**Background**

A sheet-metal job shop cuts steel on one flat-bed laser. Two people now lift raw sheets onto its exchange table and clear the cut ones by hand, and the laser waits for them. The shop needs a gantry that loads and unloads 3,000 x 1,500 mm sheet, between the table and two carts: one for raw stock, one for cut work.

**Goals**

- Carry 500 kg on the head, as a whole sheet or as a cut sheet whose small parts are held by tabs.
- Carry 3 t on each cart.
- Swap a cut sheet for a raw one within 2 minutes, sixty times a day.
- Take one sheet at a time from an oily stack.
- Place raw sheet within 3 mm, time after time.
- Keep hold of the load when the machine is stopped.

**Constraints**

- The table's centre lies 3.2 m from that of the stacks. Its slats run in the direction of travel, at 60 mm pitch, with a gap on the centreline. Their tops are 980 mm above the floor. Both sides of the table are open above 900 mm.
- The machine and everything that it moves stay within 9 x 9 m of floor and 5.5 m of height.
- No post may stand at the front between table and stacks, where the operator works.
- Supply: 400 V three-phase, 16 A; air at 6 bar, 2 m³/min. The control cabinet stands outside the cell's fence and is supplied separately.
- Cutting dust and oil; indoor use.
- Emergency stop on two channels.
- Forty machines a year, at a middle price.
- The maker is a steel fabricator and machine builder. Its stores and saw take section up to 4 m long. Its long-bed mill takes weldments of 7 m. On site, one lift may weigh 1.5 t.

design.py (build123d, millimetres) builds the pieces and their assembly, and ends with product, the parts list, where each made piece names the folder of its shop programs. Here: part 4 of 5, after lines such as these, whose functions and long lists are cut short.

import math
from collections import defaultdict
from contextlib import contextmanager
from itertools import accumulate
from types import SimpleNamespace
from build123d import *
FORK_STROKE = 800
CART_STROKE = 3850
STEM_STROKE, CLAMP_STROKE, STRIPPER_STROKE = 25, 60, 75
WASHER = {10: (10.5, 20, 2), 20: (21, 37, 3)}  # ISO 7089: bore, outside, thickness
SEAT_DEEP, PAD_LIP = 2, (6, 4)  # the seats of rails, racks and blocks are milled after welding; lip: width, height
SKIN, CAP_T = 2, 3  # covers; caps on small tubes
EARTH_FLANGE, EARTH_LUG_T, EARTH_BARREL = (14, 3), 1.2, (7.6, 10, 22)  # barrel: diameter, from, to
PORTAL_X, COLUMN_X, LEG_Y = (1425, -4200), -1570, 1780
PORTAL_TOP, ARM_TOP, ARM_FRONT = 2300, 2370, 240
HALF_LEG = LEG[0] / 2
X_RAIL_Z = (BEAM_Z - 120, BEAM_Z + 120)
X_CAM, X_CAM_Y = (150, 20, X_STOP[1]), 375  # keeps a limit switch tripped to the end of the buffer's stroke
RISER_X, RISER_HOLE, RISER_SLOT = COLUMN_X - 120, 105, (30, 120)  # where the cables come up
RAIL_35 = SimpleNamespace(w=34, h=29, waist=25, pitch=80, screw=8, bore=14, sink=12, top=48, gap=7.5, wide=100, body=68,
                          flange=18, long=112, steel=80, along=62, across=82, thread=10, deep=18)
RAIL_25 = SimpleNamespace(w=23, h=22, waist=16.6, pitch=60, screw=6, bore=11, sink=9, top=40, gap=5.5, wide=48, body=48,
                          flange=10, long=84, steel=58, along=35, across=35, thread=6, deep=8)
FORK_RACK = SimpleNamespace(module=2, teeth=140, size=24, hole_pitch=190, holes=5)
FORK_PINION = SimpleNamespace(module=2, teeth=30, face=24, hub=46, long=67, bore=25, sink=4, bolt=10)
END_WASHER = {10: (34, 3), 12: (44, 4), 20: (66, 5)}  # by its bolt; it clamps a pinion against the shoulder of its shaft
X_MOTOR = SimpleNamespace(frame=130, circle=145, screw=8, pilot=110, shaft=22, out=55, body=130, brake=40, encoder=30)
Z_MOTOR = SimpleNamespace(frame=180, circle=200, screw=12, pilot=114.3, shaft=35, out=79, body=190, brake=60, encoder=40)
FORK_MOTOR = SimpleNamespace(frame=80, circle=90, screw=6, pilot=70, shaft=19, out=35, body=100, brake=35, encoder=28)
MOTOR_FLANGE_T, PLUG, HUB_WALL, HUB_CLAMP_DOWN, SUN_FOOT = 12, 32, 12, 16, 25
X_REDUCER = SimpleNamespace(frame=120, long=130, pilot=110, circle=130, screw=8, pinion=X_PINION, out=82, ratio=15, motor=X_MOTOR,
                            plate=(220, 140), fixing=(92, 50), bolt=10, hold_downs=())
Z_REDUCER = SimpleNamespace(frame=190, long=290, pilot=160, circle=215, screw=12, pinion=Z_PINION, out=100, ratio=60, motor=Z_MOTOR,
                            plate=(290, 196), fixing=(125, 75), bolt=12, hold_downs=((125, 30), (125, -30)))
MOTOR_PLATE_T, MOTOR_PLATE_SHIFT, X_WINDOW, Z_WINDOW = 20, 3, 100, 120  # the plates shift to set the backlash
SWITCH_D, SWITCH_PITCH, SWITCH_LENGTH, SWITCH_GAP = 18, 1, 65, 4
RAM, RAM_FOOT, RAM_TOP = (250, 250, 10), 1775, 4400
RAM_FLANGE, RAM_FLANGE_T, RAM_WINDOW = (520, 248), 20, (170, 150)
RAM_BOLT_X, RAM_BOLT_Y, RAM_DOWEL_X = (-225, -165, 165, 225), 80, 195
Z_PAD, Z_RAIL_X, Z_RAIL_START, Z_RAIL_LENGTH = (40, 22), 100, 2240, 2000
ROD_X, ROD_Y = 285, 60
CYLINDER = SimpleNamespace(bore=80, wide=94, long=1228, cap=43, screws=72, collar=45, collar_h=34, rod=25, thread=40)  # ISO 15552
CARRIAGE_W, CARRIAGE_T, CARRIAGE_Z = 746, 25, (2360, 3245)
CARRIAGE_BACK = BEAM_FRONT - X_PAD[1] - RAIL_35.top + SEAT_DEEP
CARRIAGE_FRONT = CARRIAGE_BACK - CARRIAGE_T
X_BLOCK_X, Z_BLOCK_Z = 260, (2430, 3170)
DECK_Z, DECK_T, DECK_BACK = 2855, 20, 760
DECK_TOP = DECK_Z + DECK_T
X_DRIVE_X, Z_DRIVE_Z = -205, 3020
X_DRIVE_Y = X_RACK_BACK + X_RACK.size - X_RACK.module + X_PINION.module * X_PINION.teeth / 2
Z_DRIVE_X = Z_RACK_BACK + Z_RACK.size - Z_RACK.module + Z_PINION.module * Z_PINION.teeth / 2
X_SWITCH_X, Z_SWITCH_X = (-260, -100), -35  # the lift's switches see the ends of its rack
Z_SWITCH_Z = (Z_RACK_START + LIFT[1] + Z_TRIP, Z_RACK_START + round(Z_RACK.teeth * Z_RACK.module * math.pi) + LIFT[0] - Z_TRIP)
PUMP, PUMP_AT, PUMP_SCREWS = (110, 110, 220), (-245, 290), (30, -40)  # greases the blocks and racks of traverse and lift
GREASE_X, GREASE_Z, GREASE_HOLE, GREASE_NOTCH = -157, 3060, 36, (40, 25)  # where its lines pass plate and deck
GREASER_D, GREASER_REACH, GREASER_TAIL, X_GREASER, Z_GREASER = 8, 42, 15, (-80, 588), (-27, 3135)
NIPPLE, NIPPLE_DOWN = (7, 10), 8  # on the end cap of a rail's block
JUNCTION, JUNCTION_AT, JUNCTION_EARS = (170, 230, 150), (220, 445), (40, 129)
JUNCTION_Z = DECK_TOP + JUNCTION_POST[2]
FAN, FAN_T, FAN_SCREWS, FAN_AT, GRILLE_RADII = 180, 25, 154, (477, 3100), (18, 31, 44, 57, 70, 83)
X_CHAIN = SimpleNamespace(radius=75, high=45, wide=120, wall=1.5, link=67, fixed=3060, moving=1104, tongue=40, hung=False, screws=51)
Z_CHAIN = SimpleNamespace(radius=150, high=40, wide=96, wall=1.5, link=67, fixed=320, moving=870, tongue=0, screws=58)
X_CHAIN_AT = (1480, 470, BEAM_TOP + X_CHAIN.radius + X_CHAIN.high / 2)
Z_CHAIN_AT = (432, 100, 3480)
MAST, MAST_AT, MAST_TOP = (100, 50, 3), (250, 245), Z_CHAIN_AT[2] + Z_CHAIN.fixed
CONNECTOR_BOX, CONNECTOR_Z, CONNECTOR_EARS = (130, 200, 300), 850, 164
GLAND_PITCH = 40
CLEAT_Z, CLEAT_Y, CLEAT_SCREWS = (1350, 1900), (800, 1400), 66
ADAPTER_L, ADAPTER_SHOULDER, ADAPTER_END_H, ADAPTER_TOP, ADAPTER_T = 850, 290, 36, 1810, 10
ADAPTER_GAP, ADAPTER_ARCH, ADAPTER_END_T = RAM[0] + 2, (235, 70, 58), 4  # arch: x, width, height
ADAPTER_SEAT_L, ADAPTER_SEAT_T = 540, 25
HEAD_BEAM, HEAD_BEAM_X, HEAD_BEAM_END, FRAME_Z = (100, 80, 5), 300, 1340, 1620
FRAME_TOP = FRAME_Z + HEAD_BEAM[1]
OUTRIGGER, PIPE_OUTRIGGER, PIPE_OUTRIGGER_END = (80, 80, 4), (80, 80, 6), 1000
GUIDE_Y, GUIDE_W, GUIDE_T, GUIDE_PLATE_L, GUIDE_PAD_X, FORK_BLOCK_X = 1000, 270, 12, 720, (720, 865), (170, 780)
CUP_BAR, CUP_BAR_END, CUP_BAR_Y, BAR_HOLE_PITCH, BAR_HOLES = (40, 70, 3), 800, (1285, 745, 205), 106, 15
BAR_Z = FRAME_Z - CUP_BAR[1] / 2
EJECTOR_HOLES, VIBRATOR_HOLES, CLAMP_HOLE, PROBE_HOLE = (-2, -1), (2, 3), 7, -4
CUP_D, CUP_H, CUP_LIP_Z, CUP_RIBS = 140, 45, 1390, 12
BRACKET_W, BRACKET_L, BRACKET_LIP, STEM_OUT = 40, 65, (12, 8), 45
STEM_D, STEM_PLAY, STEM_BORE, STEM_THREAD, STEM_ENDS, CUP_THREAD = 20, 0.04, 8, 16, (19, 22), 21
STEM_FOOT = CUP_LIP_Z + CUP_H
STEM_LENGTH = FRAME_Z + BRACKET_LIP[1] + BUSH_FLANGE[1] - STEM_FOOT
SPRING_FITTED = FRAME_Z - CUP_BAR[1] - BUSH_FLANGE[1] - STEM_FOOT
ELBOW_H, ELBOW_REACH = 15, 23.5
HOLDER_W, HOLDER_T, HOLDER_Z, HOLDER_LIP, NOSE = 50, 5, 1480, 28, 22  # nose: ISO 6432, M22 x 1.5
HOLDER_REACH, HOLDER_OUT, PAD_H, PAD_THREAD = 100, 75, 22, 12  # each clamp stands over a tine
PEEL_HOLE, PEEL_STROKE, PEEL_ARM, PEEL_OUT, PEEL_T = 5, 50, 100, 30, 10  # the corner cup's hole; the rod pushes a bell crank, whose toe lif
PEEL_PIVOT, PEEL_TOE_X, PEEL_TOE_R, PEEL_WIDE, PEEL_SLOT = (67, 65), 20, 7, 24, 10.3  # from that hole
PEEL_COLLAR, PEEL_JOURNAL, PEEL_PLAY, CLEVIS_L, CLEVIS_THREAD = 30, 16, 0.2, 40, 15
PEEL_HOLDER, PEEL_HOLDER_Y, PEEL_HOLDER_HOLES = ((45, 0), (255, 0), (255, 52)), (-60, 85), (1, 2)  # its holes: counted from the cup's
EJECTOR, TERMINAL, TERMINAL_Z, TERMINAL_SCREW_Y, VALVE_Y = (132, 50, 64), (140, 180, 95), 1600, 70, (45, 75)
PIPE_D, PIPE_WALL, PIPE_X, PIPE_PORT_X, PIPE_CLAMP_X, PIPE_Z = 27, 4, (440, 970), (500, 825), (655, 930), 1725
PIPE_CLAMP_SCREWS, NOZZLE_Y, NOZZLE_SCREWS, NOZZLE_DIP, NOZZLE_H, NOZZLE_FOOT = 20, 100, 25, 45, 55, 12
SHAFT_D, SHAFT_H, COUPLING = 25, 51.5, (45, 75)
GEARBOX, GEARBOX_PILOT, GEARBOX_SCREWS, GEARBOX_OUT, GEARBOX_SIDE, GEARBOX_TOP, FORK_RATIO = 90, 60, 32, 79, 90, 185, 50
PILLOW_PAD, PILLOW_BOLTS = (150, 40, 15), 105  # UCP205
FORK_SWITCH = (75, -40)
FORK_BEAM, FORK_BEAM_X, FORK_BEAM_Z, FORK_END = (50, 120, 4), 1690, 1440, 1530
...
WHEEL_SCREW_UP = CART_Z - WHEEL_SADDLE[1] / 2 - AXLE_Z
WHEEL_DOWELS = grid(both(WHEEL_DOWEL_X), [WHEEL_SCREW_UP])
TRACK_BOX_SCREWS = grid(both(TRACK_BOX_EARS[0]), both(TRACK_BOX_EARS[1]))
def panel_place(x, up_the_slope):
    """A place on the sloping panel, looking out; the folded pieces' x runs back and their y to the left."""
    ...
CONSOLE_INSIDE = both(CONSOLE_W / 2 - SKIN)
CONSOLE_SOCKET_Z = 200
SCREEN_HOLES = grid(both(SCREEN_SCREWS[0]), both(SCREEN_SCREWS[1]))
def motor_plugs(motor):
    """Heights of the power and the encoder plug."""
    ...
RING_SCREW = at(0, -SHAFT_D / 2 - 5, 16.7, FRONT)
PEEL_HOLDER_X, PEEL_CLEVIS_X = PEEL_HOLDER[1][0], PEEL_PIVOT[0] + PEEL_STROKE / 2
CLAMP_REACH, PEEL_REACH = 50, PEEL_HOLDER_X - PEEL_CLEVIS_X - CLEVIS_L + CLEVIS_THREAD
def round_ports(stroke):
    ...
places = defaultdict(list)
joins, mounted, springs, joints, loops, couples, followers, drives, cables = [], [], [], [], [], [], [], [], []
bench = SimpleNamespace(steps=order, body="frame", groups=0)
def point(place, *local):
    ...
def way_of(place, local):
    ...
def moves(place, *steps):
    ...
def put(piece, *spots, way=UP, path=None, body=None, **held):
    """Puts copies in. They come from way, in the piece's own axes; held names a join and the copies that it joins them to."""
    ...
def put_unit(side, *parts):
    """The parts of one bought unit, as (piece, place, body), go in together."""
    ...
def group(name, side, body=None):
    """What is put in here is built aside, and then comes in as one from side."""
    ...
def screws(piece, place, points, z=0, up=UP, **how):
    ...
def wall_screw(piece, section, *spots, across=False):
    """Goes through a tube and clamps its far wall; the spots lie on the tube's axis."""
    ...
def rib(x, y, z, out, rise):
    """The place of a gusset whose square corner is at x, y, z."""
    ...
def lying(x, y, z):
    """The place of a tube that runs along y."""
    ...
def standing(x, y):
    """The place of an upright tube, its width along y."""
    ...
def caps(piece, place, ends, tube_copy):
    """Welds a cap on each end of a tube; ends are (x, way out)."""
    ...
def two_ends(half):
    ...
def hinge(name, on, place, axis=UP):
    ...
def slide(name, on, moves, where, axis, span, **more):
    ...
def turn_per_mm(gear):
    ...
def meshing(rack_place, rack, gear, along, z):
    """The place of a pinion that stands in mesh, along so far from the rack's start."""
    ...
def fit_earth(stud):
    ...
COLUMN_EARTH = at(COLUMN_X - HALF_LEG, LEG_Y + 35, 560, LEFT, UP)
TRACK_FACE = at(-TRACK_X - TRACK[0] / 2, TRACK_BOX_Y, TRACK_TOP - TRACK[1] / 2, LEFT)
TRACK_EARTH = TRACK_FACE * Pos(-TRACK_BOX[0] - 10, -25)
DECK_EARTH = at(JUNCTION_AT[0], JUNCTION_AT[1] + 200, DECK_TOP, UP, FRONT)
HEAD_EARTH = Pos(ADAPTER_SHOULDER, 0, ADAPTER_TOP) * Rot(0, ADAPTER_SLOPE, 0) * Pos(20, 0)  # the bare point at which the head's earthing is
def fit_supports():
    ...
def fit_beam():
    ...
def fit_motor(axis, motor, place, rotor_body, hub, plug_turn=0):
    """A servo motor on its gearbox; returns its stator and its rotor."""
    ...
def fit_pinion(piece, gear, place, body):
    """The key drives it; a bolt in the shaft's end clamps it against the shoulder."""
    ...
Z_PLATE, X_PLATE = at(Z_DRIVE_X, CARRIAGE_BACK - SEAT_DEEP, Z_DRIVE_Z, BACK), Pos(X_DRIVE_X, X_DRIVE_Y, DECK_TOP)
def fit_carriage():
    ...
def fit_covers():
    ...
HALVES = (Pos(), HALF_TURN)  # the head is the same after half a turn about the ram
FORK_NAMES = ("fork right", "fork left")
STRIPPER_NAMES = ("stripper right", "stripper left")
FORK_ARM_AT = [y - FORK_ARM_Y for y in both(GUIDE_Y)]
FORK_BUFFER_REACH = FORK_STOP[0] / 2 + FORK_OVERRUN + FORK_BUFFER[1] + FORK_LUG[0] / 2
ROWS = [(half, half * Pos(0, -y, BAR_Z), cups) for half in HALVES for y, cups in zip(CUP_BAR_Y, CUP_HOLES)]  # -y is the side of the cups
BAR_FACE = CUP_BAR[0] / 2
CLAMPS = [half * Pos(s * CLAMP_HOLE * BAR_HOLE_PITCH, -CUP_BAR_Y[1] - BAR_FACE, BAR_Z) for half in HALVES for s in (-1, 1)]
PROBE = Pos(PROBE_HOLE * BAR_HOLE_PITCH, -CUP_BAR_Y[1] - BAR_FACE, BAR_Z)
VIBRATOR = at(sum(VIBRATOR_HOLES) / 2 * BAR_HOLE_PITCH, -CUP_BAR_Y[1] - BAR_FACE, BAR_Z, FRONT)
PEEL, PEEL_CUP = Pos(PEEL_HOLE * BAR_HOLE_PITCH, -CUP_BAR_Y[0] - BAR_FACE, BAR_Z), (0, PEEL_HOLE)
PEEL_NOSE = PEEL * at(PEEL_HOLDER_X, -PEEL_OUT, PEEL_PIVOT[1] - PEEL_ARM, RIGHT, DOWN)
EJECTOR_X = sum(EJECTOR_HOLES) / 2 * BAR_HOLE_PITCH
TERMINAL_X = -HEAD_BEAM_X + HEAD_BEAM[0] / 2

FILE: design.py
def fit_head_frame():
    middle, guides = FRAME_Z + HEAD_BEAM[1] / 2, []
    with group("head frame", UP):
        beams = put("Head beam", lying(HEAD_BEAM_X, 0, middle))
        plates = put("Guide plate", *[Pos(0, y, FRAME_Z - GUIDE_T) for y in both(GUIDE_Y)], way=DOWN, weld=beams)
        beams += put("Head beam", HALF_TURN * lying(HEAD_BEAM_X, 0, middle), weld=plates)
        for half, beam in zip(HALVES, beams):
            caps("Head beam cap", half * lying(HEAD_BEAM_X, 0, middle), two_ends(HEAD_BEAM_END), [beam])
            for y, plate in zip(both(GUIDE_Y), plates if half is HALVES[0] else reversed(plates)):
                arm = put("Guide outrigger", half * Pos(0, y, middle), way=RIGHT, weld=[beam])
                guide = put("Stripper guide", half * Pos(POST_X, y, FRAME_Z), way=RIGHT, weld=arm)
                pad = put("Guide pad", half * Pos(0, y, FRAME_Z - GUIDE_T), way=DOWN, weld=arm + guide)
                guides.append((half * Pos(POST_X, y), guide))
                for x, s, over in ((FORK_STOP_X + FORK_BUFFER_REACH, -1, pad), (FORK_STOP_X - FORK_STROKE - FORK_BUFFER_REACH, 1, [plate])):
                    put("Fork lug", half * at(x, y - FORK_ARM_Y - FORK_LUG_OUT, FRAME_Z - GUIDE_T, DOWN, RIGHT * s), weld=over)
            arm = put("Pipe outrigger", place := half * Pos(0, 0, middle), way=RIGHT, weld=[beam])
            caps("Outrigger cap", place, [(PIPE_OUTRIGGER_END, 1)], arm)
        for k, (_, place, _) in enumerate(ROWS):
            bar = put("Cup bar", place, way=DOWN, weld=beams)
            caps("Cup bar cap", place, two_ends(CUP_BAR_END), bar)
            if k % 3 == 2:
                put("Bearing pad", place * Pos(0, 0, CUP_BAR[1] / 2), weld=bar)
    put("Fork buffer", *[lug * at(FORK_LUG[0] / 2, 0, FORK_BUFFER_DOWN, RIGHT) for lug in places["Fork lug"]])
    for axis, guide in guides:
        put("Post bush", axis * at(z=FRAME_TOP), axis * at(z=FRAME_Z, up=DOWN), press=guide)


def fit_strippers():
    """Each hangs on its posts' washers, and rides up when it lands on the table, so that cups and tines reach the slats."""
    posts = grid([POST_X], both(GUIDE_Y))
    for half, body in zip(HALVES, STRIPPER_NAMES):
        with group("stripper", DOWN, body):
            beam = put("Stripper beam", place := half * lying(POST_X, 0, STRIPPER_BEAM_Z))
            caps("Stripper cap", place, two_ends(STRIPPER_END - CAP_T), beam)
            put("Stripper", half * at(STRIPPER_X, up=RIGHT), way=DOWN, weld=beam)
            screws("Stripper post", half, posts, POST_FOOT)
            screws("Screw M12x25", half, posts, POST_FOOT - STRIPPER_BEAM[2], DOWN)
            put("Blow nozzle", half * Pos(POST_X, NOZZLE_Y, STRIPPER_Z[1]))
            screws("Screw M6x20", half, grid([POST_X], both(NOZZLE_SCREWS, NOZZLE_Y)), STRIPPER_Z[1] + NOZZLE_FOOT)
        screws("End washer M12", half, posts, POST_FOOT + POST_LENGTH, body=body)
        screws("Bolt M12x30", half, posts, POST_FOOT + POST_LENGTH + END_WASHER[12][1], body=body)
        slide(body, "ram", body, point(half, POST_X, 0, FRAME_Z), UP, (0, STRIPPER_STROKE), holds_by="load")


def fit_fork(half, body):
    arms = [half * Pos(0, y, FORK_ARM_Z) for y in FORK_ARM_AT]
    with group("fork", way_of(half, RIGHT), body):
        with group("fork weldment", UP):
            beam = put("Fork beam", half * lying(FORK_BEAM_X, 0, FORK_BEAM_Z))
            for y in row(TINE_BAR_L, TINE_BARS):
                put("Tine bar", half * lying(TINE_BAR_X, y, TINE_TOP - TINE_SLOT[1]), way=DOWN, weld=beam)
            for s in (-1, 1):
                put("Fork cheek", half * at(FORK_BEAM_X + FORK_BEAM[0] / 2 - CHEEK_L, s * (FORK_END + CHEEK_T / 2), FORK_BEAM_Z, FRONT), way=DOWN * s, weld=beam)
            for y, place in zip(FORK_ARM_AT, arms):
                packer = put("Fork packer", half * Pos(FORK_BEAM_X, y, FORK_BEAM_Z + FORK_BEAM[1] / 2), weld=beam)
                arm = put("Fork arm", place, weld=packer)
                caps("Fork arm cap", place, zip(FORK_ARM_X, (-1, 1)), arm)
        for y in FORK_ARM_AT:
            put("Fork rail", rail := half * Pos(FORK_RAIL_MID, y, FORK_RAIL_Z))
            screws("Screw M6x20", rail, grid(rail_holes(RAIL_25, FORK_RAIL_LENGTH), [0]), RAIL_25.h - RAIL_25.sink)
            put("Fork rack", half * Pos(FORK_RACK_X, y + FORK_RACK_OUT, FORK_RACK_Z), way=BACK)
            wall_screw("Screw M8x20", FORK_ARM, *[half * at(x, y, FORK_RACK_Z + FORK_RACK.size / 2, FRONT) for x in rack_holes(FORK_RACK, FORK_RACK_X)], across=True)
        put("Tine", *[half * at(TINE_BAR_X, y, TINE_TOP, FRONT) for y in TINE_Y], way=FRONT)
        screws("Screw M8x45", half, grid(both(TINE_SCREWS, TINE_BAR_X), TINE_Y), TINE_TOP - TINE_ROOT_H, DOWN)
    for y in FORK_ARM_AT:
        put("Fork stop", stop := half * at(FORK_STOP_X, y - FORK_ARM[0] / 2, FORK_ARM_Z, FRONT), body=body)
        screws("Screw M8x30", stop, grid(both(FORK_STOP_SCREWS), [0]), FORK_STOP[2], body=body)


def fit_fork_drive():
    """A bevel gearbox stands over each pair of racks; the front one has the motor, and the line shaft joins them."""
    shaft = at(0, 0, FRAME_Z + SHAFT_H, BACK)
    units = []
    with group("line shaft", UP, "line shaft"):
        rod = put("Line shaft", shaft)
        for end, half, y in zip(("Front", "Rear"), HALVES, FORK_ARM_AT):
            ring, base, body = half * shaft * Pos(0, 0, -CUP_BAR_Y[2]), half * Pos(0, -GUIDE_Y, FRAME_Z), f"{end.lower()} pinion"
            put_unit(moves(half, (FRONT, GUIDE_Y)), ("Pillow block", half * Pos(0, -CUP_BAR_Y[2], FRAME_Z + PILLOW_PAD[2]), "ram"), ("Pillow block ring", ring))
            put("Set screw M4x5", ring * RING_SCREW)
            sleeve = put("Shaft coupling", half * shaft * Pos(0, 0, GEARBOX_SIDE - GUIDE_Y + 0.5), way=DOWN, clamp=rod)
            wheel = meshing(Pos(FORK_RACK_X, y + FORK_RACK_OUT, FORK_RACK_Z), FORK_RACK, FORK_PINION, -FORK_RACK_X, 0)
            names = put_unit(way_of(half, FRONT), (f"{end} gearbox", base, "ram"), (f"{end} gearbox output", wheel * Pos(0, 0, GEARBOX_OUT), body),
                             (f"{end} gearbox side shaft", base * at(z=SHAFT_H, up=BACK)), *[("Front gearbox input", base, "fork rotor")] * (end == "Front"))
            joins.append([*sleeve, names[2], "clamp"])
            hinge(body, "ram", wheel)
            units.append((body, wheel, names))
    for half in HALVES:
        slots, top = grid(both(PILLOW_BOLTS / 2), [-CUP_BAR_Y[2]]), FRAME_Z + PILLOW_PAD[2] + 15
        screws("Washer M10", half, slots, top)
        screws("Screw M10x30", half, slots, top + 2)
        screws("Screw M8x25", half, square(GEARBOX_SCREWS, 0, -GUIDE_Y), FRAME_Z - GUIDE_T, DOWN)
    hinge("line shaft", "ram", shaft)
    front = units[0][2]
    motor = fit_motor("Fork", FORK_MOTOR, Pos(0, -GUIDE_Y, FRAME_Z + GEARBOX_TOP), "fork rotor", front[3])
    screws("Fork switch", Pos(0, -GUIDE_Y), grid(both(FORK_SWITCH[0]), [FORK_SWITCH[1]]), FRAME_Z)
    for half, body in zip(HALVES, FORK_NAMES):
        for x, y in grid(FORK_BLOCK_X, FORK_ARM_AT):
            put("Fork block", half * Pos(x, y, FORK_RAIL_Z), way=DOWN)
            screws("Screw M6x16", half, block_holes(RAIL_25, x, y), FRAME_Z)
        fit_fork(half, body)
        slide(body, "ram", body, point(half, FORK_BLOCK_X[1], 0, FORK_RAIL_Z), way_of(half, LEFT), (0, FORK_STROKE))
    wheels = [fit_pinion("Fork pinion", FORK_PINION, wheel, body) for body, wheel, _ in units]
    turn = -turn_per_mm(FORK_PINION)
    couples.extend([
        {"follows": "front pinion", "drive": "fork right", "ratio": turn, "between": [wheels[0], "Fork rack-1"]},
        {"follows": "line shaft", "drive": "front pinion", "ratio": 1, "between": [front[2], front[1]], "unit": True},
        {"follows": "rear pinion", "drive": "line shaft", "ratio": 1, "between": units[1][2][1:3], "unit": True},
        {"follows": "fork left", "drive": "front pinion", "ratio": 1 / turn, "between": ["Fork rack-4", wheels[0]]},
        {"follows": "fork rotor", "drive": "front pinion", "ratio": FORK_RATIO, "between": [front[3], front[1]], "unit": True}])
    # 2.4 N m x 50 x 0.9 on a radius of 30, for both forks together, at 3000 rpm
    drives.append({"joint": "fork right", "by": motor, "rated": 3600, "peak": 6000, "speed": 167, "brake": True})


def fit_cup(seat, probe, nut):
    """A bracket with its sprung stem, and a cup or the probe; the stem's thread is locked and sealed with anaerobic sealant."""
    axis, body = seat * Pos(0, -STEM_OUT, -BAR_Z), "probe" if probe else f"stem {len(places['Cup']) + 1}"
    bracket = put("Cup bracket", seat)
    put("Stem bush", axis * at(z=FRAME_Z + BRACKET_LIP[1]), axis * at(z=FRAME_Z - CUP_BAR[1], up=DOWN), press=bracket)
    put("Cup stem", axis * Pos(0, 0, STEM_FOOT), way=DOWN, body=body)
    put(nut, axis * Pos(0, 0, STEM_FOOT + STEM_LENGTH), body=body)
    put("Stem sleeve", axis * Pos(0, 0, STEM_FOOT), way=DOWN, body=body)
    spring = put("Cup spring", axis * Pos(0, 0, STEM_FOOT), way=DOWN)
    put("Sheet probe" if probe else "Cup", axis * Pos(0, 0, CUP_LIP_Z), way=DOWN, body=body)
    if not probe:
        put("Elbow", axis * Pos(0, 0, STEM_FOOT + STEM_LENGTH + STEM_ENDS[1]), body=body)
    slide(body, bench.body, body, point(axis, 0, 0, BAR_Z), UP, (0, STEM_STROKE))
    springs.append({"copy": spring[0], "from": [body, point(axis, 0, 0, STEM_FOOT)], "to": [bench.body, point(axis, 0, 0, STEM_FOOT + SPRING_FITTED)]})


def fit_peel():
    """A cylinder rocks a bell crank, whose toe lifts the front right cup by its collar: 23 straight up, with 520 N."""
    plate, pivot = PEEL * at(up=FRONT), PEEL * at(PEEL_PIVOT[0], 0, PEEL_PIVOT[1], FRONT)
    pin = PEEL * at(PEEL_CLEVIS_X, -PEEL_OUT, PEEL_PIVOT[1] - PEEL_ARM, RIGHT, DOWN)
    arm = Vector(way_of(pivot * Rot(0, 0, PEEL_LEAN), BACK))
    with group("peel drive", FRONT):
        put("Peel holder", plate)
        unit = put_unit(RIGHT, ("Peel barrel", PEEL_NOSE), ("Peel rod", PEEL_NOSE, "peel"))
        put("Nose nut", PEEL_NOSE * at(z=-HOLDER_T, up=DOWN), path=[LEFT * (PEEL_REACH + 20)])
        put("Thin nut M10", pin * Pos(0, 0, CLEVIS_L), way=DOWN, body="peel")
        put("Clevis", pin, way=DOWN, body="peel")
        with group("bell crank", [arm * 50, FRONT * 60]):
            put("Peel pin", pivot * Pos(0, 0, HOLDER_T))
            lever = put("Peel lever", pivot * Pos(0, 0, PEEL_OUT), body="peel lever")
        put("Screw M10x50", pivot * at(up=DOWN))
        put("Washer M10", washer := pivot * Pos(0, 0, HOLDER_T + PEEL_PIN_L))
        put("Lock nut M10", washer * Pos(0, 0, WASHER[10][2]))
    for k in PEEL_HOLDER_HOLES:
        wall_screw("Screw M10x20", CUP_BAR, PEEL * at(k * BAR_HOLE_PITCH, BAR_FACE, up=BACK), across=True)
        put("Lock nut M10", plate * Pos(k * BAR_HOLE_PITCH, 0, HOLDER_T))
    slide("peel", "ram", "peel", point(PEEL_NOSE), LEFT, (0, PEEL_STROKE))
    joints.append({"name": "peel lever", "type": "hinge", "on": "ram", "moves": "peel lever", "at": point(pivot, 0, 0, PEEL_OUT), "axis": list(BACK),
                   "range": [0, math.ceil(20 * PEEL_LEAN) / 10]})
    loops.append({"between": ["peel lever", "peel"], "type": "slot", "at": point(pin), "axis": list(BACK), "along": list(arm)})
    followers.append({"joint": f"stem {len(places['Cup'])}", "between": ["Peel collar-1", *lever], "toward": -1})
    drives.append({"joint": "peel", "by": unit, "rated": 245, "peak": 295, "speed": 100})


def hang_cup(seat, probe=False, nut="Lock nut M16"):
    with group("cup", moves(seat, (FRONT, BRACKET_LIP[0] + 3), (DOWN, 350))):
        fit_cup(seat, probe, nut)
    wall_screw("Screw M10x20", CUP_BAR, seat * at(y=BAR_FACE, up=BACK), across=True)


def fit_cups():
    hang_cup(PROBE, probe=True)
    for n, (_, place, cup_holes) in enumerate(ROWS):
        for k in cup_holes:
            if (n, k) == PEEL_CUP:
                hang_cup(PEEL, nut="Peel collar")
                fit_peel()
            else:
                hang_cup(place * Pos(k * BAR_HOLE_PITCH, -BAR_FACE))
        put("Ejector", place * Pos(EJECTOR_X, BAR_FACE), path=moves(place, (BACK, 20), (DOWN, 350)))
        wall_screw("Screw M10x16", CUP_BAR, *[place * at(k * BAR_HOLE_PITCH, up=FRONT) for k in EJECTOR_HOLES], across=True)


def fit_holder(seat):
    """The folded holder of a clamp; returns the place on top of its foot."""
    put("Clamp holder", seat * Rot(0, 0, -90), path=moves(seat, (FRONT, HOLDER_LIP + 2), (DOWN, 300)))
    wall_screw("Screw M10x20", CUP_BAR, seat * at(y=BAR_FACE, up=BACK), across=True)
    put("Lock nut M10", seat * at(y=-HOLDER_T, up=FRONT))
    return seat * Pos(0, -HOLDER_OUT, HOLDER_Z - BAR_Z)


def fit_air():
    for k, seat in enumerate(CLAMPS):
        nose, body = fit_holder(seat) * Rot(0, 0, 180 * (k % 2 == 0)), f"clamp {k + 1}"
        unit = put_unit(UP, ("Clamp barrel", nose), ("Clamp rod", nose, body))
        put("Nose nut", nose * at(z=-HOLDER_T, up=DOWN))
        put("Thin nut M10", pad_top := nose * Pos(0, 0, PAD_THREAD - CLAMP_REACH), way=DOWN, body=body)
        put("Clamp pad", pad_top * Pos(0, 0, -PAD_H), way=DOWN, body=body)
        slide(body, "ram", body, point(nose), DOWN, (0, CLAMP_STROKE))
        drives.append({"joint": body, "by": unit, "rated": 122, "peak": 148, "speed": 100})  # at 3 bar, which spares the tine below
    put("Vibrator", VIBRATOR, path=[FRONT * 20, DOWN * 350])
    wall_screw("Screw M10x16", CUP_BAR, *[VIBRATOR * at(x, 0, -BAR_FACE, DOWN) for x in both(BAR_HOLE_PITCH / 2)], across=True)
    for half in HALVES:
        put("Valve terminal", half * Pos(TERMINAL_X, 0, TERMINAL_Z), way=DOWN)
        wall_screw("Screw M8x16", HEAD_BEAM, *[half * at(-HEAD_BEAM_X, y, TERMINAL_SCREW_Z, LEFT) for y in both(TERMINAL_SCREW_Y)], across=True)
        with group("blow pipe", UP):
            pipe = put("Blow pipe", place := half * Pos(0, 0, PIPE_Z))
            caps("Pipe cap", place, zip(PIPE_X, (-1, 1)), pipe)
            for x in PIPE_CLAMP_X:
                put("Pipe clamp", half * Pos(x, 0, FRAME_TOP), way=RIGHT, clamp=pipe)
            put("Elbow", *[half * Pos(x, 0, PIPE_Z + PIPE_D / 2) * Rot(0, 0, turn) for x, turn in zip(PIPE_PORT_X, (180, 0))])
        screws("Screw M6x60", half, grid(PIPE_CLAMP_X, both(PIPE_CLAMP_SCREWS)), 2 * PIPE_Z - FRAME_TOP)


def fit_head():
    with group("head", DOWN, "ram"):
        fit_head_frame()
        fit_strippers()
        fit_fork_drive()
        fit_cups()
        with group("adapter", UP):
            seat = put("Adapter seat", Pos(0, 0, seat_z := RAM_FOOT - RAM_FLANGE_T - ADAPTER_SEAT_T))
            cheeks = [put("Adapter cheek", at(0, s * (ADAPTER_GAP + ADAPTER_T) / 2, ADAPTER_Z, FRONT), way=DOWN * s, weld=seat)[0] for s in (-1, 1)]
            for half in HALVES:
                put("Adapter foot", half * Pos(HEAD_BEAM_X, 0, FRAME_TOP), way=DOWN, weld=cheeks)
                put("Adapter end", half * Pos(0, 0, ADAPTER_Z), weld=cheeks)
            screws("Dowel", Pos(), grid(both(RAM_DOWEL_X), [0]), seat_z + 3, press=seat)
            put("Earth stud", HEAD_EARTH, weld=["Adapter end-1"])
            put("Nut M6", HEAD_EARTH * Pos(0, 0, EARTH_FLANGE[1]))
        for half in HALVES:
            wall_screw("Screw M12x20", HEAD_BEAM, *[half * at(HEAD_BEAM_X + x, y, FRAME_Z + HEAD_BEAM[1] / 2, DOWN) for x, y in ADAPTER_BOLT_GRID])
        fit_air()
    screws("Screw M16x45", Pos(), RAM_BOLTS, RAM_FOOT, body="ram")


HOME_BRACKETS = [at(s * TRACK[0] / 2 - TRACK_X, y, HOME_BRACKET_Z, UP, RIGHT * s) for y, s in grid(HOME_Y, (1, -1))]  # front and rear, low and high cart
HOME_SWITCHES = [bracket * at(HOME_OUT, up=DOWN) for bracket in HOME_BRACKETS]
CARTS, CART_CARRIERS = ("low cart", "high cart"), ("Low cart carrier", "High cart carrier")


def cart_bend_y(chain):
    return CART_CHAIN_FIXED_Y + chain.tongue / 2 + chain.fixed


def fit_track():
    middle = Pos(0, TRACK_MID)
    with group("track", UP):
        beams = {}
        for half in (-1, 1):
            with group("track length", BACK * half):
                place = {s: middle * at(s * TRACK_X, 0, TRACK_TOP - TRACK[1] / 2, UP, BACK * half) for s in (-1, 1)}
                beams[-1, half] = put("Track feed beam" if half > 0 else "Track beam", place[-1])
                ties = put("Track tie", *[middle * Pos(0, half * y, TRACK_TIE_Z) for y in TRACK_TIE_Y], weld=beams[-1, half])
                beams[1, half] = put("Track beam", place[1], way=FRONT * half, weld=ties)
                for s in (-1, 1):
                    beam = beams[s, half]
                    caps("Track cap", place[s], [(TRACK_HALF, 1)], beam)
                    mounted.extend(put("Track pad", *[middle * at(s * (TRACK_X - 40), half * y, 0, UP, LEFT * s) for y in TRACK_PAD_Y], way=DOWN, weld=beam))
                    put("Track rail", *[middle * at(s * x, 0, TRACK_TOP, UP, BACK * half) for x in (LOW_GAUGE, HIGH_GAUGE)], weld=beam)
                    face = TRACK_HALF - END_STOP_CHEEK[0] - 10
                    stop = put("End stop", middle * at(s * TRACK_X, half * face, TRACK_TOP, FRONT, RIGHT) * Pos(0, 0, -END_STOP_T * (half > 0)), way=BACK, weld=beam)
                    put("End stop cheek", *[middle * rib(x, half * (face + END_STOP_T), TRACK_TOP, BACK * half, UP) for x in both((END_STOP_W - END_STOP_CHEEK[2]) / 2, s * TRACK_X)],
                        way=BACK, weld=beam + stop)
        joins.extend([*beams[s, -1], *beams[s, 1], "weld"] for s in (-1, 1))
        arms = put("Tray arm", *[middle * Pos(0, y, TRACK_TIE_Z) for y in TRACK_TIE_Y], way=LEFT, weld=beams[-1, 1])
        trays = [lying(x, 0, TRAY_Z) for x in TRAY_X]
        for tray, under in zip(trays, (ties, arms)):
            put("Cable tray", tray, weld=under)
        for half, brackets in ((-1, HOME_BRACKETS[:2]), (1, HOME_BRACKETS[2:])):
            put("Switch bracket", *brackets, way=RIGHT, weld=beams[-1, half])
        put("Earth stud", TRACK_EARTH, weld=beams[-1, 1])
    put("Cart switch", *HOME_SWITCHES)
    for s in (1, -1):
        put("Ram bushing", at(s * TRACK[0] / 2 - TRACK_X, TRACK_FEED_Y, TRACK_TOP - TRACK[1] / 2, RIGHT * s), snap=beams[-1, 1])
    put("Track box", TRACK_FACE)
    screws("Screw M6x10", TRACK_FACE, TRACK_BOX_SCREWS, 3)
    for piece, chain, x, tray in zip(CART_CARRIERS, CART_CHAINS, TRAY_X, trays):
        put(piece, at(x, cart_bend_y(chain), CART_CHAIN_Z, RIGHT), way=BACK)
        screws("Screw M6x12", tray, fixings := grid([CART_CHAIN_FIXED_Y], both(chain.screws)), TRAY[2] + chain.wall)
        screws("Nut M6", tray, fixings, 0, DOWN)
    fit_earth(TRACK_EARTH)
    for stop in places["End stop"]:
        inward = stop.position.Y > TRACK_MID
        screws("Buffer", stop, END_STOP_BUFFERS, END_STOP_T * inward, UP if inward else DOWN)


def fit_pallet(place):
    """Welds a pallet whose underside lies on place; returns its side tubes, its end tubes and its ribs."""
    middle = place * Pos(0, 0, PALLET_TUBE[1] / 2)
    sides = put("Pallet side", middle * lying(-PALLET_SIDE_X, 0, 0))
    ribs = put("Pallet rib", *[middle * Pos(0, y) for y in PALLET_RIB_Y], weld=sides)
    sides += put("Pallet side", middle * lying(PALLET_SIDE_X, 0, 0), way=FRONT, weld=ribs)
    ends = put("Pallet end", *[middle * Pos(0, y) for y in both(PALLET_END_Y)], weld=sides)
    put("Pallet skin", place, weld=sides + ribs + ends)
    return sides, ends, ribs


def wheel_places(y, gauge):
    return [at(x, wheel_y, AXLE_Z, RIGHT) for x, wheel_y in grid(both(gauge), both(WHEEL_Y, y))]


def fit_wheels(cart, y, gauge, saddles, outboard):
    """Four wheel blocks; a gearmotor's keyed shaft plugs into each rear wheel, so that one grips whichever way the frame rocks."""
    motors = []
    for k, (axle, saddle) in enumerate(zip(wheel_places(y, gauge), saddles)):
        body, faces = f"{cart} wheel {k + 1}", [axle * Rot(0, turn, 0) * Pos(0, 0, WHEEL_SADDLE[0] / 2) for turn in (0, 180)]
        with group("wheel block", DOWN):
            wheel = put("Guide wheel" if axle.position.X < 0 else "Free wheel", axle, body=body)
            for face in faces:
                with group("cheek", way_of(face, UP)):
                    cheek = put("Wheel cheek", face)
                    outer, inner = put_unit(way_of(face, DOWN), ("Bearing outer ring", face), ("Bearing inner ring", face, body))
                    joins.extend([[inner, *wheel, "press"], [outer, *cheek, "press"]])
        screws("Wheel dowel", axle, WHEEL_DOWELS, -WHEEL_DOWEL[1] / 2, press=saddle)
        put("Bolt M12x80", *[face * Pos(-WHEEL_SCREWS, WHEEL_SCREW_UP, WHEEL_CHEEK_T) for face in faces])
        if axle.position.Y > y:
            left = (axle.position.X < 0) == outboard
            flange = faces[left] * Pos(0, 0, WHEEL_CHEEK_T)
            motors += put_unit(way_of(flange, UP), ("Cart gearmotor left" if left else "Cart gearmotor", flange), ("Cart gearmotor shaft", flange * Rot(0, 0, 180 * left), body))
            screws("Screw M10x30", flange, CART_MOTOR_SCREWS, CART_FLANGE_T)
        hinge(body, cart, axle)
        rail = next(f"Track rail-{n + 1}" for n, r in enumerate(places["Track rail"])
                    if abs(r.position.X - axle.position.X) < 1 and (way_of(r, RIGHT)[1] > 0) == (axle.position.Y > TRACK_MID))
        couples.append({"follows": body, "drive": cart, "between": [*wheel, rail], "friction": True})
    # 2 x 0.18 kW on one inverter, 1400 rpm, 55 : 1 at 0.77, on a radius of 62.5; the left motor is named for both
    drives.append({"joint": cart, "by": motors[:2], "rated": 1650, "peak": 3000, "speed": 167, "brake": True})


def fit_saddles(y, gauge, carriers):
    return [put("Wheel saddle", axle * Pos(0, WHEEL_SCREW_UP), way=FRONT, weld=[carriers[k // 2]]) for k, axle in enumerate(wheel_places(y, gauge))]


def fit_carts():
    tow_bars = [Pos(x, y + CART_CHAIN_Y, CART_Z - TOW_BAR[1]) for x, y in zip(TRAY_X, (0, CART_STROKE))]
    with group("low cart", UP, "low cart"):
        sides, ends, _ = fit_pallet(Pos(0, 0, CART_Z))
        saddles = fit_saddles(0, LOW_GAUGE, sides)
        put("Tow bar", tow_bars[0], way=DOWN, weld=ends[1:])
        screws("Stack pin", Pos(), PALLET_PINS, CART_Z + PALLET_TUBE[1])
        wall_screw("Screw M12x20", PALLET_TUBE, *[at(x, y, CART_Z + PALLET_TUBE[1] / 2, DOWN) for x, y in PALLET_PINS])
        fit_wheels("low cart", 0, LOW_GAUGE, saddles, outboard=False)
    home, frame_top = Pos(0, CART_STROKE), HIGH_FRAME_Z + HIGH_FRAME[1]
    with group("high cart", UP, "high cart"):
        sills, tops, crosses = [], [], []
        for x in both(HIGH_GAUGE):
            with group("side frame", RIGHT):
                sill = put("Sill", place := home * lying(x, 0, CART_Z + SILL[1] / 2))
                caps("Sill cap", place, two_ends(PALLET_L / 2 - CAP_T), sill)
                legs = put("High leg", *[home * standing(x, y) for y in both(HIGH_LEG_Y)], way=RIGHT, weld=sill)
                top = put("High side", place := home * lying(x, 0, frame_top - HIGH_FRAME[1] / 2), weld=legs)
                caps("High side cap", place, two_ends(PALLET_L / 2 - CAP_T), top)
            sills, tops = sills + sill, tops + top
            if not crosses:
                crosses = put("High cross", *[home * Pos(0, y, frame_top - HIGH_FRAME[1] / 2) for y in HIGH_CROSS_Y], weld=top)
        joins.extend([cross, tops[1], "weld"] for cross in crosses)
        saddles = fit_saddles(CART_STROKE, HIGH_GAUGE, sills)
        put("Tow bar", tow_bars[1], way=DOWN, weld=sills[:1])
        pads = [[put("Pallet pad", home * Pos(x, y, frame_top), weld=[cross])[0] for y, cross in zip(HIGH_CROSS_Y, crosses)] for x in both(PALLET_SIDE_X - 15)]
        with group("pallet", UP):
            sides, *_ = fit_pallet(home * Pos(0, 0, frame_top + HIGH_PAD[2]))
        joins.extend([pad, side, "weld"] for side, under in zip(sides, pads) for pad in under)
        fit_wheels("high cart", CART_STROKE, HIGH_GAUGE, saddles, outboard=True)
    for cart, bar in zip(CARTS, tow_bars):
        screws("Screw M6x12", bar, grid(both(CART_CHAIN.screws), [0]), -CART_CHAIN.wall, DOWN, body=cart)
    slide("low cart", "frame", "low cart", (0, 0, AXLE_Z), BACK, (0, CART_STROKE), lifts_off=True)
    slide("high cart", "frame", "high cart", (0, CART_STROKE, AXLE_Z), FRONT, (0, CART_STROKE), lifts_off=True)


CONSOLE = lying(*CONSOLE_AT, 0)
COLUMN_FACE = at(COLUMN_X - HALF_LEG, LEG_Y, 0, LEFT, UP)
BUTTONS = ("Stop button", "Start button", "Start button", "Reset button")


def fit_electrics():
    put("Connector box", place := COLUMN_FACE * Pos(CONNECTOR_Z, 0))
    screws("Screw M6x10", place, grid(both(CONNECTOR_EARS), both(CLEAT_SCREWS)), 3)
    fit_earth(COLUMN_EARTH)
    for place in [*[COLUMN_FACE * Pos(z, 0) for z in CLEAT_Z], *[at(COLUMN_X - HALF_LEG, y, ARM_TOP - HALF_LEG, LEFT) for y in CLEAT_Y]]:
        put("Cable cleat", place)
        screws("Screw M6x45", place, grid([0], both(CLEAT_SCREWS)), 35)
    with group("console", UP):
        base = put("Console base", CONSOLE)
        mounted.extend(base)
        sides = [put("Console side", CONSOLE * at(0, y + SKIN * (y > 0), 0, FRONT), way=DOWN * math.copysign(1, y), weld=base)[0] for y in CONSOLE_INSIDE]
        front = put("Console front", CONSOLE, way=LEFT + UP, weld=sides)
        for sheet, thick, z in zip((base, front), (CONSOLE_BASE_T, SKIN), DOOR_SCREW_Z):
            put("Weld nut M5", *[CONSOLE * at(CONSOLE_D - thick, y, z, LEFT) for y in both(DOOR_SCREW_X)], weld=sheet)
        (y0, z0), (y1, z1) = CONSOLE_TOE
        put("Console toe", CONSOLE * Pos(y0, 0, z0) * Rot(0, -math.degrees(math.atan2(z1 - z0, y1 - y0)), 0), weld=sides)
        put("Touch screen", place := CONSOLE * panel_place(0, SCREEN_AT))
        screws("Screw M4x8", place, SCREEN_HOLES, -SKIN, DOWN)
        for piece, x in zip(BUTTONS, BUTTON_X):
            put(piece, place := CONSOLE * panel_place(x, BUTTON_AT))
            put("Button nut", place * at(z=-SKIN, up=DOWN))
    door = CONSOLE * at(CONSOLE_D, up=RIGHT)
    with group("door", BACK):
        put("Console door", door)
        put("Console socket", door * Pos(0, CONSOLE_SOCKET_Z, SKIN))
        put("Socket nut", door * at(0, CONSOLE_SOCKET_Z, 0, DOWN))
    screws("Button screw M5x10", door, grid(both(DOOR_SCREW_X), DOOR_SCREW_Z), SKIN)


def fit_all():
    """Screws without a lock nut go in with thread locker."""
    fit_supports()
    fit_track()
    fit_carts()
    fit_beam()
    fit_carriage()
    fit_head()
    fit_covers()
    fit_electrics()


# ---------------------------------------------------------------- cables and hoses

POWER, SIGNAL, AIR, EARTH, GREASE = "black rubber", "grey plastic", "blue plastic", "green plastic", "white plastic"
BEND, SOCKET = 3.5, 8  # radius, in diameters; length of a socket

JUNCTION_X, JUNCTION_Y = both(JUNCTION[0] / 2, JUNCTION_AT[0]), both(JUNCTION[1] / 2, JUNCTION_AT[1])
TERMINAL_FACE, TERMINAL_FRONT, VALVE_Z = TERMINAL_X + TERMINAL[0], -TERMINAL[1] / 2, TERMINAL_Z - 15
# Side by side from the base to the carriage: traverse encoder and power, lift power and brake, two air tubes, fieldbus with 24 V, fork power,
# fork and lift encoder. The cables are made for energy chains, and bend in the carrier at 7.5 diameters or more, the tubes at 6
TRUNK = ((7, SIGNAL), (10, POWER), (10, POWER), (6, POWER), (12, AIR), (12, AIR), (10, SIGNAL), (10, POWER), (7, SIGNAL), (7, SIGNAL))
TRUNK_GAP = 1
TRUNK_EDGES = [0, *accumulate(d + TRUNK_GAP for d, _ in TRUNK)]
TRUNK_LANES = [(a + b - TRUNK_EDGES[-1]) / 2 for a, b in zip(TRUNK_EDGES, TRUNK_EDGES[1:])]
# From the carriage to the head: its lane in the mast and the carrier, and its x inside the ram
RAM_CABLES = ((7, SIGNAL, -24, 62), (10, POWER, -12, 45), (16, AIR, 5, -45), (10, SIGNAL, 22, -68))


def lay(d, finish, *route, place=Pos()):
    """A name says which body carries the corners after it; a corner is x, y, z and, if it isn't the usual one, a radius."""
    body, stops = "frame", []
    for item in route:
        if isinstance(item, str):
            body = item
        else:
            stops.append((body, Vector(point(place, *item[:3])), item[3] if len(item) > 3 else BEND * d))
    ways = [(b[1] - a[1]).normalized() for a, b in zip(stops, stops[1:])]
    through = []
    for (body, spot, radius), before, after in zip(stops, [ways[0], *ways], [*ways, ways[-1]]):
        back = radius * tan(before.get_angle(after) / 2)
        for here, way in ((spot - before * back, before), (spot + after * back, after)):
            if not through or (here - Vector(through[-1][1])).length > 1:
                through.append([body, [round(v, 2) for v in here], [round(v, 3) for v in way]])
    cables.append({"d": d, "finish": finish, "through": through})


def into_lug(stud):
    """The last straight of an earth lead."""
    return [point(stud, x, 0, EARTH_FLANGE[1] + EARTH_BARREL[0] / 2 - 0.2) for x in (EARTH_BARREL[2] + 15, EARTH_BARREL[1] + 3)]


def lay_trunk():
    """At both boxes the leads fan out, so that each plug or gland has its room."""
    arm_z, low, high = ARM_TOP - HALF_LEG, *both(X_CHAIN.radius, X_CHAIN_AT[2])
    turn, top = X_CHAIN_AT[0] + X_CHAIN.radius, CONNECTOR_Z + CONNECTOR_BOX[2] / 2
    sockets, glands = row(GLAND_PITCH, 3, COLUMN_X - HALF_LEG - CONNECTOR_BOX[0] / 2), row(GLAND_PITCH, 4, JUNCTION_AT[0] - 5)
    for k, ((d, finish), lane) in enumerate(zip(TRUNK, TRUNK_LANES)):
        y, socket = X_CHAIN_AT[1] + lane, (sockets[k % 3], LEG_Y + 1.5 * lane)
        lay(d, finish, (*socket, top), (*socket, top + 80), (RISER_X, LEG_Y + lane, CLEAT_Z[0] - 70), (RISER_X, LEG_Y + lane, arm_z + lane, 100 + lane),
            (RISER_X, y, arm_z + lane, 100 - lane), (RISER_X, y, low), (turn, y, low, X_CHAIN.radius), (turn, y, high, X_CHAIN.radius),
            "carriage", (glands[k % 4], y, high), (glands[k % 4], y, JUNCTION_Z))


def lay_carriage():
    (left, right), (front, rear), floor, low = JUNCTION_X, JUNCTION_Y, JUNCTION_Z, DECK_TOP + 15
    motor_y, plug_z, plug_x = Z_PLATE.position.Y + MOTOR_PLATE_T + Z_REDUCER.long, Z_DRIVE_Z + (Z_MOTOR.frame + PLUG) / 2, Z_DRIVE_X + PLUG / 2 + 4
    for d, finish, x, along in zip((10, 7), (POWER, SIGNAL), (left + 25, left + 65), motor_plugs(Z_MOTOR)):
        lay(d, finish, "carriage", (x, rear, plug_z), (x, motor_y + along, plug_z), (plug_x, motor_y + along, plug_z))
    x, y = left + 25, motor_y + Z_MOTOR.body + Z_MOTOR.brake / 2
    lay(6, POWER, "carriage", (x, rear, floor + 45), (x, y, floor + 45), (x, y, Z_DRIVE_Z), (Z_DRIVE_X + Z_MOTOR.frame / 2 - 1, y, Z_DRIVE_Z))
    power, encoder = (DECK_TOP + MOTOR_PLATE_T + X_REDUCER.long + z for z in motor_plugs(X_MOTOR))
    x, y = X_DRIVE_X + PLUG / 2 + 4, X_DRIVE_Y - (X_MOTOR.frame + PLUG) / 2
    lay(10, POWER, "carriage", (left, y, power), (x, y, power))
    lay(7, SIGNAL, "carriage", (left, y - GLAND_PITCH, power), (left - 60, y - GLAND_PITCH, power), (x + 140, y, encoder), (x, y, encoder))
    fan_x, x, y = (CARRIAGE_W - FAN_T) / 2, right - 25, rear + 50
    lay(4, SIGNAL, "carriage", (x, rear, FAN_AT[1]), (x, y, FAN_AT[1]), (fan_x, y, FAN_AT[1]), (fan_x, FAN_AT[0] + FAN / 2, FAN_AT[1]))
    tail = DECK_TOP + SWITCH_LENGTH - SWITCH_REACH["Traverse"]
    for x, y, gland in zip(X_SWITCH_X, (X_CAM_Y + 55, X_CAM_Y + 40), (right - 25, right - 65)):
        lay(5, SIGNAL, "carriage", (x, X_CAM_Y, tail), (x, X_CAM_Y, tail + 30), (x, y, tail + 30), (x, y, low), (gland, y, low), (gland, X_CAM_Y, low), (gland, X_CAM_Y, floor))
    tail, (lower, upper) = CARRIAGE_BACK + SWITCH_LENGTH - SWITCH_REACH["Lift"], Z_SWITCH_Z
    lay(5, SIGNAL, "carriage", (Z_SWITCH_X, tail, lower), (Z_SWITCH_X, X_CAM_Y, lower), (left + 25, X_CAM_Y, lower), (left + 25, X_CAM_Y, floor))
    lay(5, SIGNAL, "carriage", (Z_SWITCH_X, tail, upper), (Z_SWITCH_X, front, upper), (Z_SWITCH_X, X_CAM_Y, power + 10), (left, X_CAM_Y, power + 10))
    x, y, z = PUMP_AT[0] + PUMP[0] / 2, PUMP_AT[1] + 40, DECK_TOP + 10
    lay(5, SIGNAL, "carriage", (x, y, z), (x + 40, y, z), (x + 100, front + 20, z), (left + 65, front + 20, z), (left + 65, front + 20, floor))
    x, y = DECK_EARTH.position.X, rear - 15
    lay(5, EARTH, "carriage", (x, y, floor), (x, y, into_lug(DECK_EARTH)[0][2]), into_lug(DECK_EARTH)[1])
    port, y, z = ROD_Y + CYLINDER.wide / 2 + 20, front - 45, BALANCE_PORT_Z
    lay(10, AIR, "carriage", (ROD_X, port, z), (ROD_X, CARRIAGE_BACK + 15, z), (ROD_X, y + 10, floor + 110), (ROD_X, front, floor + 110))
    lay(10, AIR, "carriage", (-ROD_X, port, z), (-ROD_X, y, z), (left + 40, y, z), (left + 40, y, floor + 80), (left + 40, front, floor + 80))


def lay_grease():
    """A line from the pump to each block of traverse and lift, and to the nozzle at each rack."""
    face, (lanes, outlets), reach = PUMP_AT[0] + PUMP[0] / 2, (row(7, 4, GREASE_X), row(15, 4, PUMP_AT[1] - 8)), RAIL_35.long / 2 + NIPPLE[1]
    y, (lower, upper) = CARRIAGE_BACK - SEAT_DEEP + NIPPLE_DOWN, X_RAIL_Z
    for x, outlet, (side, z) in zip(lanes, row(15, 4, DECK_TOP + 80), ((-1, upper), (-1, lower), (1, lower), (1, upper))):
        lay(4, GREASE, "carriage", (face, outlets[0], outlet), (x, outlets[0], outlet), (x, y, outlet), (x, y, z), (side * (X_BLOCK_X - reach), y, z))
    y, lower, upper = CARRIAGE_FRONT + SEAT_DEEP - NIPPLE_DOWN, Z_BLOCK_Z[0] + reach, Z_BLOCK_Z[1] - reach
    for x, outlet, (side, cross, z) in zip(lanes, outlets, ((-1, DECK_Z - 10, lower), (1, DECK_Z, lower), (1, DECK_Z + 10, upper), (-1, Z_DRIVE_Z - 20, upper))):
        lay(4, GREASE, "carriage", (face, outlet, GREASE_Z), (x, outlet, GREASE_Z), (x, y, GREASE_Z), (x, y, cross), (side * Z_RAIL_X, y, cross), (side * Z_RAIL_X, y, z))
    y, (x, z), low = outlets[-1] + 15, Z_GREASER, DECK_TOP + 40
    lay(4, GREASE, "carriage", (face, y, GREASE_Z + 20), (face + 40, y, GREASE_Z + 20), (face + 40, y, z), (x, y, z), (x, CARRIAGE_BACK + GREASER_TAIL, z))
    lay(4, GREASE, "carriage", (face, y, low), (X_GREASER[0], y, low), (*X_GREASER, low), (*X_GREASER, DECK_TOP + GREASER_TAIL))


def lay_ram():
    near, far, bottom = *both(Z_CHAIN.radius, Z_CHAIN_AT[1]), Z_CHAIN_AT[2] - Z_CHAIN.radius
    under, plug_y = ADAPTER_Z - 22, -GUIDE_Y + FORK_MOTOR.frame / 2 + PLUG
    power, encoder = (FRAME_Z + GEARBOX_TOP + z for z in motor_plugs(FORK_MOTOR))
    ends = (lambda x: [(x, near, under), (x, plug_y + 170, under), (0, plug_y + 170, encoder), (0, plug_y, encoder)],
            lambda x: [(x, near, under), (x, plug_y + 120, under), (0, plug_y + 120, power), (0, plug_y, power)],
            lambda x: [(x, near, TERMINAL_Z + 25), (-TERMINAL_FACE, near, TERMINAL_Z + 25)],
            lambda x: [(x, near, TERMINAL_Z + 70), (TERMINAL_FACE, near, TERMINAL_Z + 70)])
    for (d, finish, lane, inside), end, gland in zip(RAM_CABLES, ends, (JUNCTION_Z + 70, JUNCTION_Z + 30) * 2):
        mast, x, radius = MAST_AT[0] - 13 - lane, Z_CHAIN_AT[0] + lane, 75 + lane
        arch, top = MAST_TOP + 15 + radius, RAM_TOP + 15 + radius
        lay(d, finish, "carriage", (mast, JUNCTION_Y[0], gland), (mast, far, gland), (mast, far, arch, radius), (x, far, arch, radius),
            "ram", (x, far, bottom, Z_CHAIN.radius), (x, near, bottom, Z_CHAIN.radius), (x, near, top, radius), (inside, near, top, radius), *end(inside))
    for d, finish, y in ((12, AIR, 0), (6, SIGNAL, 40)):
        lay(d, finish, "ram", (TERMINAL_FACE, y, TERMINAL_Z + 25), (-TERMINAL_FACE, y, TERMINAL_Z + 25))


def lay_head():
    feed, mouth = TERMINAL_Z + 65, STEM_FOOT + STEM_LENGTH + STEM_ENDS[1] + ELBOW_H - BAR_Z
    lane = BAR_FACE + EJECTOR[1] / 2
    for n, (half, place, cup_holes) in enumerate(ROWS):
        y = lane - CUP_BAR_Y[n % 3]
        for d, finish, x in ((10, AIR, EJECTOR_X - 45), (6, SIGNAL, EJECTOR_X - 20)):
            z = feed + 22 - 17 * (n % 3)
            lay(d, finish, "ram", (x, TERMINAL_FRONT, z), (x, y, z), (x, y, BAR_Z + EJECTOR[2] / 2), place=half)
        for k, (hole, z, side) in enumerate(zip(cup_holes, (5, 5, -15), (-1, 1, 1))):
            x, out = hole * BAR_HOLE_PITCH, BAR_FACE + STEM_OUT
            lay(8, POWER, f"stem {3 * n + k + 1}", (x, ELBOW_REACH - out, mouth), "ram", (x, lane, mouth), (x, lane, z),
                (EJECTOR_X + side * EJECTOR[0] / 2, lane, z), place=place)
    out = CUP_BAR_Y[1] + BAR_FACE + HOLDER_OUT
    port, (low, high) = CLAMP_HOLE * BAR_HOLE_PITCH - 30, (HOLDER_Z + z for z in round_ports(CLAMP_STROKE))
    for sx, sy in grid((-1, 1), (-1, 1)):
        for route in ([(port, out, low), (port - 70, out, low), (port - 70, VALVE_Y[1], low), (160, VALVE_Y[1], low), (160, VALVE_Y[1], VALVE_Z)],
                      [(port, out, high), (port - 50, out, high), (port - 50, out, low + 35), (port - 50, VALVE_Y[1], low + 35), (200, VALVE_Y[1], low + 35),
                       (200, VALVE_Y[1], VALVE_Z)]):
            lay(6, POWER, "ram", *[(sx * x, sy * y, z) for x, y, z in route])
    (inlet, outlet), z, under = PIPE_PORT_X, PIPE_Z + PIPE_D / 2 + ELBOW_H, VALVE_Z - 40
    for half, stripper in zip(HALVES, STRIPPER_NAMES):
        lay(8, POWER, "ram", (180, -VALVE_Y[0], VALVE_Z), (180, -VALVE_Y[0], under), (inlet, -VALVE_Y[0], under), (inlet, -115, under), (inlet, -115, z),
            (inlet, -ELBOW_REACH, z), place=half)
        bow, top = outlet + STRIPPER_STROKE + 20, STRIPPER_Z[1] + NOZZLE_H  # slack for the stripper's rise
        lay(8, POWER, "ram", (outlet, ELBOW_REACH, z), (outlet, NOZZLE_Y, z), (bow, NOZZLE_Y, z - 40), stripper, (bow, NOZZLE_Y, top + 130), (outlet, NOZZLE_Y, top + 60),
            (outlet, NOZZLE_Y, top), place=half)
    for k, along in enumerate(round_ports(PEEL_STROKE)):
        (x, y, z), start, over = point(PEEL_NOSE, -30, 0, along), 175 + 25 * k, FRAME_TOP + 30
        turn = y + 110 + 20 * k
        lay(6, POWER, "ram", (start, TERMINAL_FRONT, feed), (start, turn, feed), (start, turn, over), (x, turn, over), (x, y, over), (x, y, z))
    x, y, z = VIBRATOR.position.X, VIBRATOR.position.Y - 30, VALVE_Z - 75
    lay(6, POWER, "ram", (140, VALVE_Y[0], VALVE_Z), (140, VALVE_Y[0], z), (140, y + 200, z), (x, y + 100, z), (x, y, z), (x, y, BAR_Z - 31))
    x, y, z, over = PROBE.position.X, PROBE.position.Y - STEM_OUT, VALVE_Z - 55, FRAME_TOP + 20
    lay(6, SIGNAL, "probe", (x, y, STEM_FOOT - CUP_THREAD), (x, y, over), "ram", (x, y + 170, over), (x, y + 170, z), (-140, y + 170, z), (-140, 0, z), (-140, 0, TERMINAL_Z))
    y, z = FORK_SWITCH[1] - GUIDE_Y, feed + 20
    for s in (-1, 1):
        lay(5, SIGNAL, "ram", (s * FORK_SWITCH[0], y, FRAME_Z + SWITCH_LENGTH - SWITCH_REACH["Fork"]), (s * FORK_SWITCH[0], y, z), (s * 125, y + 60, z), (s * 125, TERMINAL_FRONT, z))


def lay_carts():
    """A hybrid cable for motors, brakes and encoder runs through each cart's chain to its left gearmotor, and is clipped along the frame to the right one."""
    d, (rear, low), (bottom, top) = 10, (TRACK_BOX_Y + TRACK_BOX[0] / 2, TRACK_TOP - TRACK[1] / 2), both(CART_CHAIN.radius, CART_CHAIN_Z)
    x, tray, cheek = TRACK_FACE.position.X - TRACK_BOX[2] + 30, TRAY_Z + TRAY[2] + d / 2, WHEEL_SADDLE[0] / 2 + WHEEL_CHEEK_T
    feeds = ([(x, rear, low + 8), (x, TRACK_FEED_Y, low + 8), (TRAY_X[0] - 180, TRACK_FEED_Y, low + 8), (TRAY_X[0] - 80, TRACK_FEED_Y, tray), (TRAY_X[0], TRACK_FEED_Y, tray)],
             [(x, rear, low + 42), (x, rear + 50, low + 42), (TRAY_X[1], rear + 50, tray)])
    for cart, chain, lane, feed, gauge, out, y in zip(CARTS, CART_CHAINS, TRAY_X, feeds, (LOW_GAUGE, HIGH_GAUGE), (1, -1), (0, CART_STROKE)):
        turn, box_y, back = cart_bend_y(chain) + chain.radius, y + WHEEL_Y - sum(CART_TERMINALS) / 2, y + WHEEL_Y - CART_TERMINALS[0]
        lay(d, POWER, *feed, (lane, CART_CHAIN_FIXED_Y - 150, tray), (lane, CART_CHAIN_FIXED_Y - 50, bottom), (lane, turn, bottom, chain.radius), (lane, turn, top, chain.radius),
            cart, (lane, y + CART_CHAIN_Y - 70, top), (lane, box_y + 90, AXLE_Z), (lane, box_y, AXLE_Z), (out * (cheek + CART_TERMINALS_OUT[1]) - gauge, box_y, AXLE_Z))
        box_x = out * (cheek + CART_TERMINALS_OUT[1] - 14) - gauge
        if out > 0:
            way = [(box_x, PALLET_INSIDE - d, AXLE_Z), (box_x, PALLET_INSIDE - d, CART_Z + PALLET_TUBE[1] / 2)]
        else:
            end, sill = y + PALLET_L / 2 + d, CART_Z + SILL[1] / 2  # it turns inward above the track's end stops
            way = [(box_x, end, AXLE_Z), (box_x, end, sill), (-gauge, end, sill), (-gauge, end, HIGH_FRAME_Z + HIGH_FRAME[1] / 2)]
        way.insert(0, (box_x, back, AXLE_Z))
        lay(d, POWER, cart, *way, *[(-a, b, c) for a, b, c in reversed(way)])


def lay_track():
    """A steel-lined hose brings all the track's cables from the column to the track's box; the switches' cables are clipped along the left beam."""
    d, bottom, (x, y, _) = 5, CONNECTOR_Z - CONNECTOR_BOX[2] / 2, COLUMN_EARTH.position
    lay(d, EARTH, (x - 20, y, bottom), (x - 20, y, bottom - 30), *into_lug(COLUMN_EARTH))
    (face, _, middle), (front, rear) = TRACK_FACE.position, both(TRACK_BOX[0] / 2, TRACK_BOX_Y)
    x, cross, low = x - CONNECTOR_BOX[0] + 25, front - 160, middle - 30
    lay(34, POWER, (x, LEG_Y, bottom), (x, LEG_Y, bottom - 100), (x - 20, LEG_Y, 300), (x - 20, LEG_Y, low), (x - 20, cross, low), (face - 65, cross, low), (face - 65, front, low))
    z = TRACK_EARTH.position.Z
    lay(d, EARTH, (face - 25, front, z), (face - 25, front - 25, z), *into_lug(TRACK_EARTH))
    for switch in HOME_SWITCHES:
        tail, run = point(switch, 0, 0, SWITCH_LENGTH - SWITCH_REACH["Cart"]), TRACK_PAD_T + 15
        way = math.copysign(1, tail[1])
        if tail[0] > face:
            x, y, z = face - 40 - 15 * way, TRACK_FEED_Y + 8 * way, middle - 10
            start = [(x, rear, z), (x, y, z), (tail[0] + 15, y, z), (tail[0] + 15, y, run), (tail[0], y + 60 * way, run)]
        else:
            x, y = face - 25, TRACK_BOX_Y + way * TRACK_BOX[0] / 2
            start = [(x, y, low - 10), (x, y + 35 * way, low - 10), (tail[0], y + 110 * way, run)]
        lay(d, SIGNAL, *start, (*tail[:2], run), tail)


def lay_console():
    for k, (x, up_the_slope) in enumerate([*[(x, BUTTON_AT) for x in BUTTON_X], (0, SCREEN_AT)]):
        back, lane, z = panel_place(x, up_the_slope), 5 * (k - 2), CONSOLE_SOCKET_Z
        lay(4, SIGNAL, point(back, 0, 0, -45), behind := point(back, 0, 0, -100), (behind[0], lane, z + 200), (behind[0], lane, z), (CONSOLE_D - 20, lane, z), place=CONSOLE)
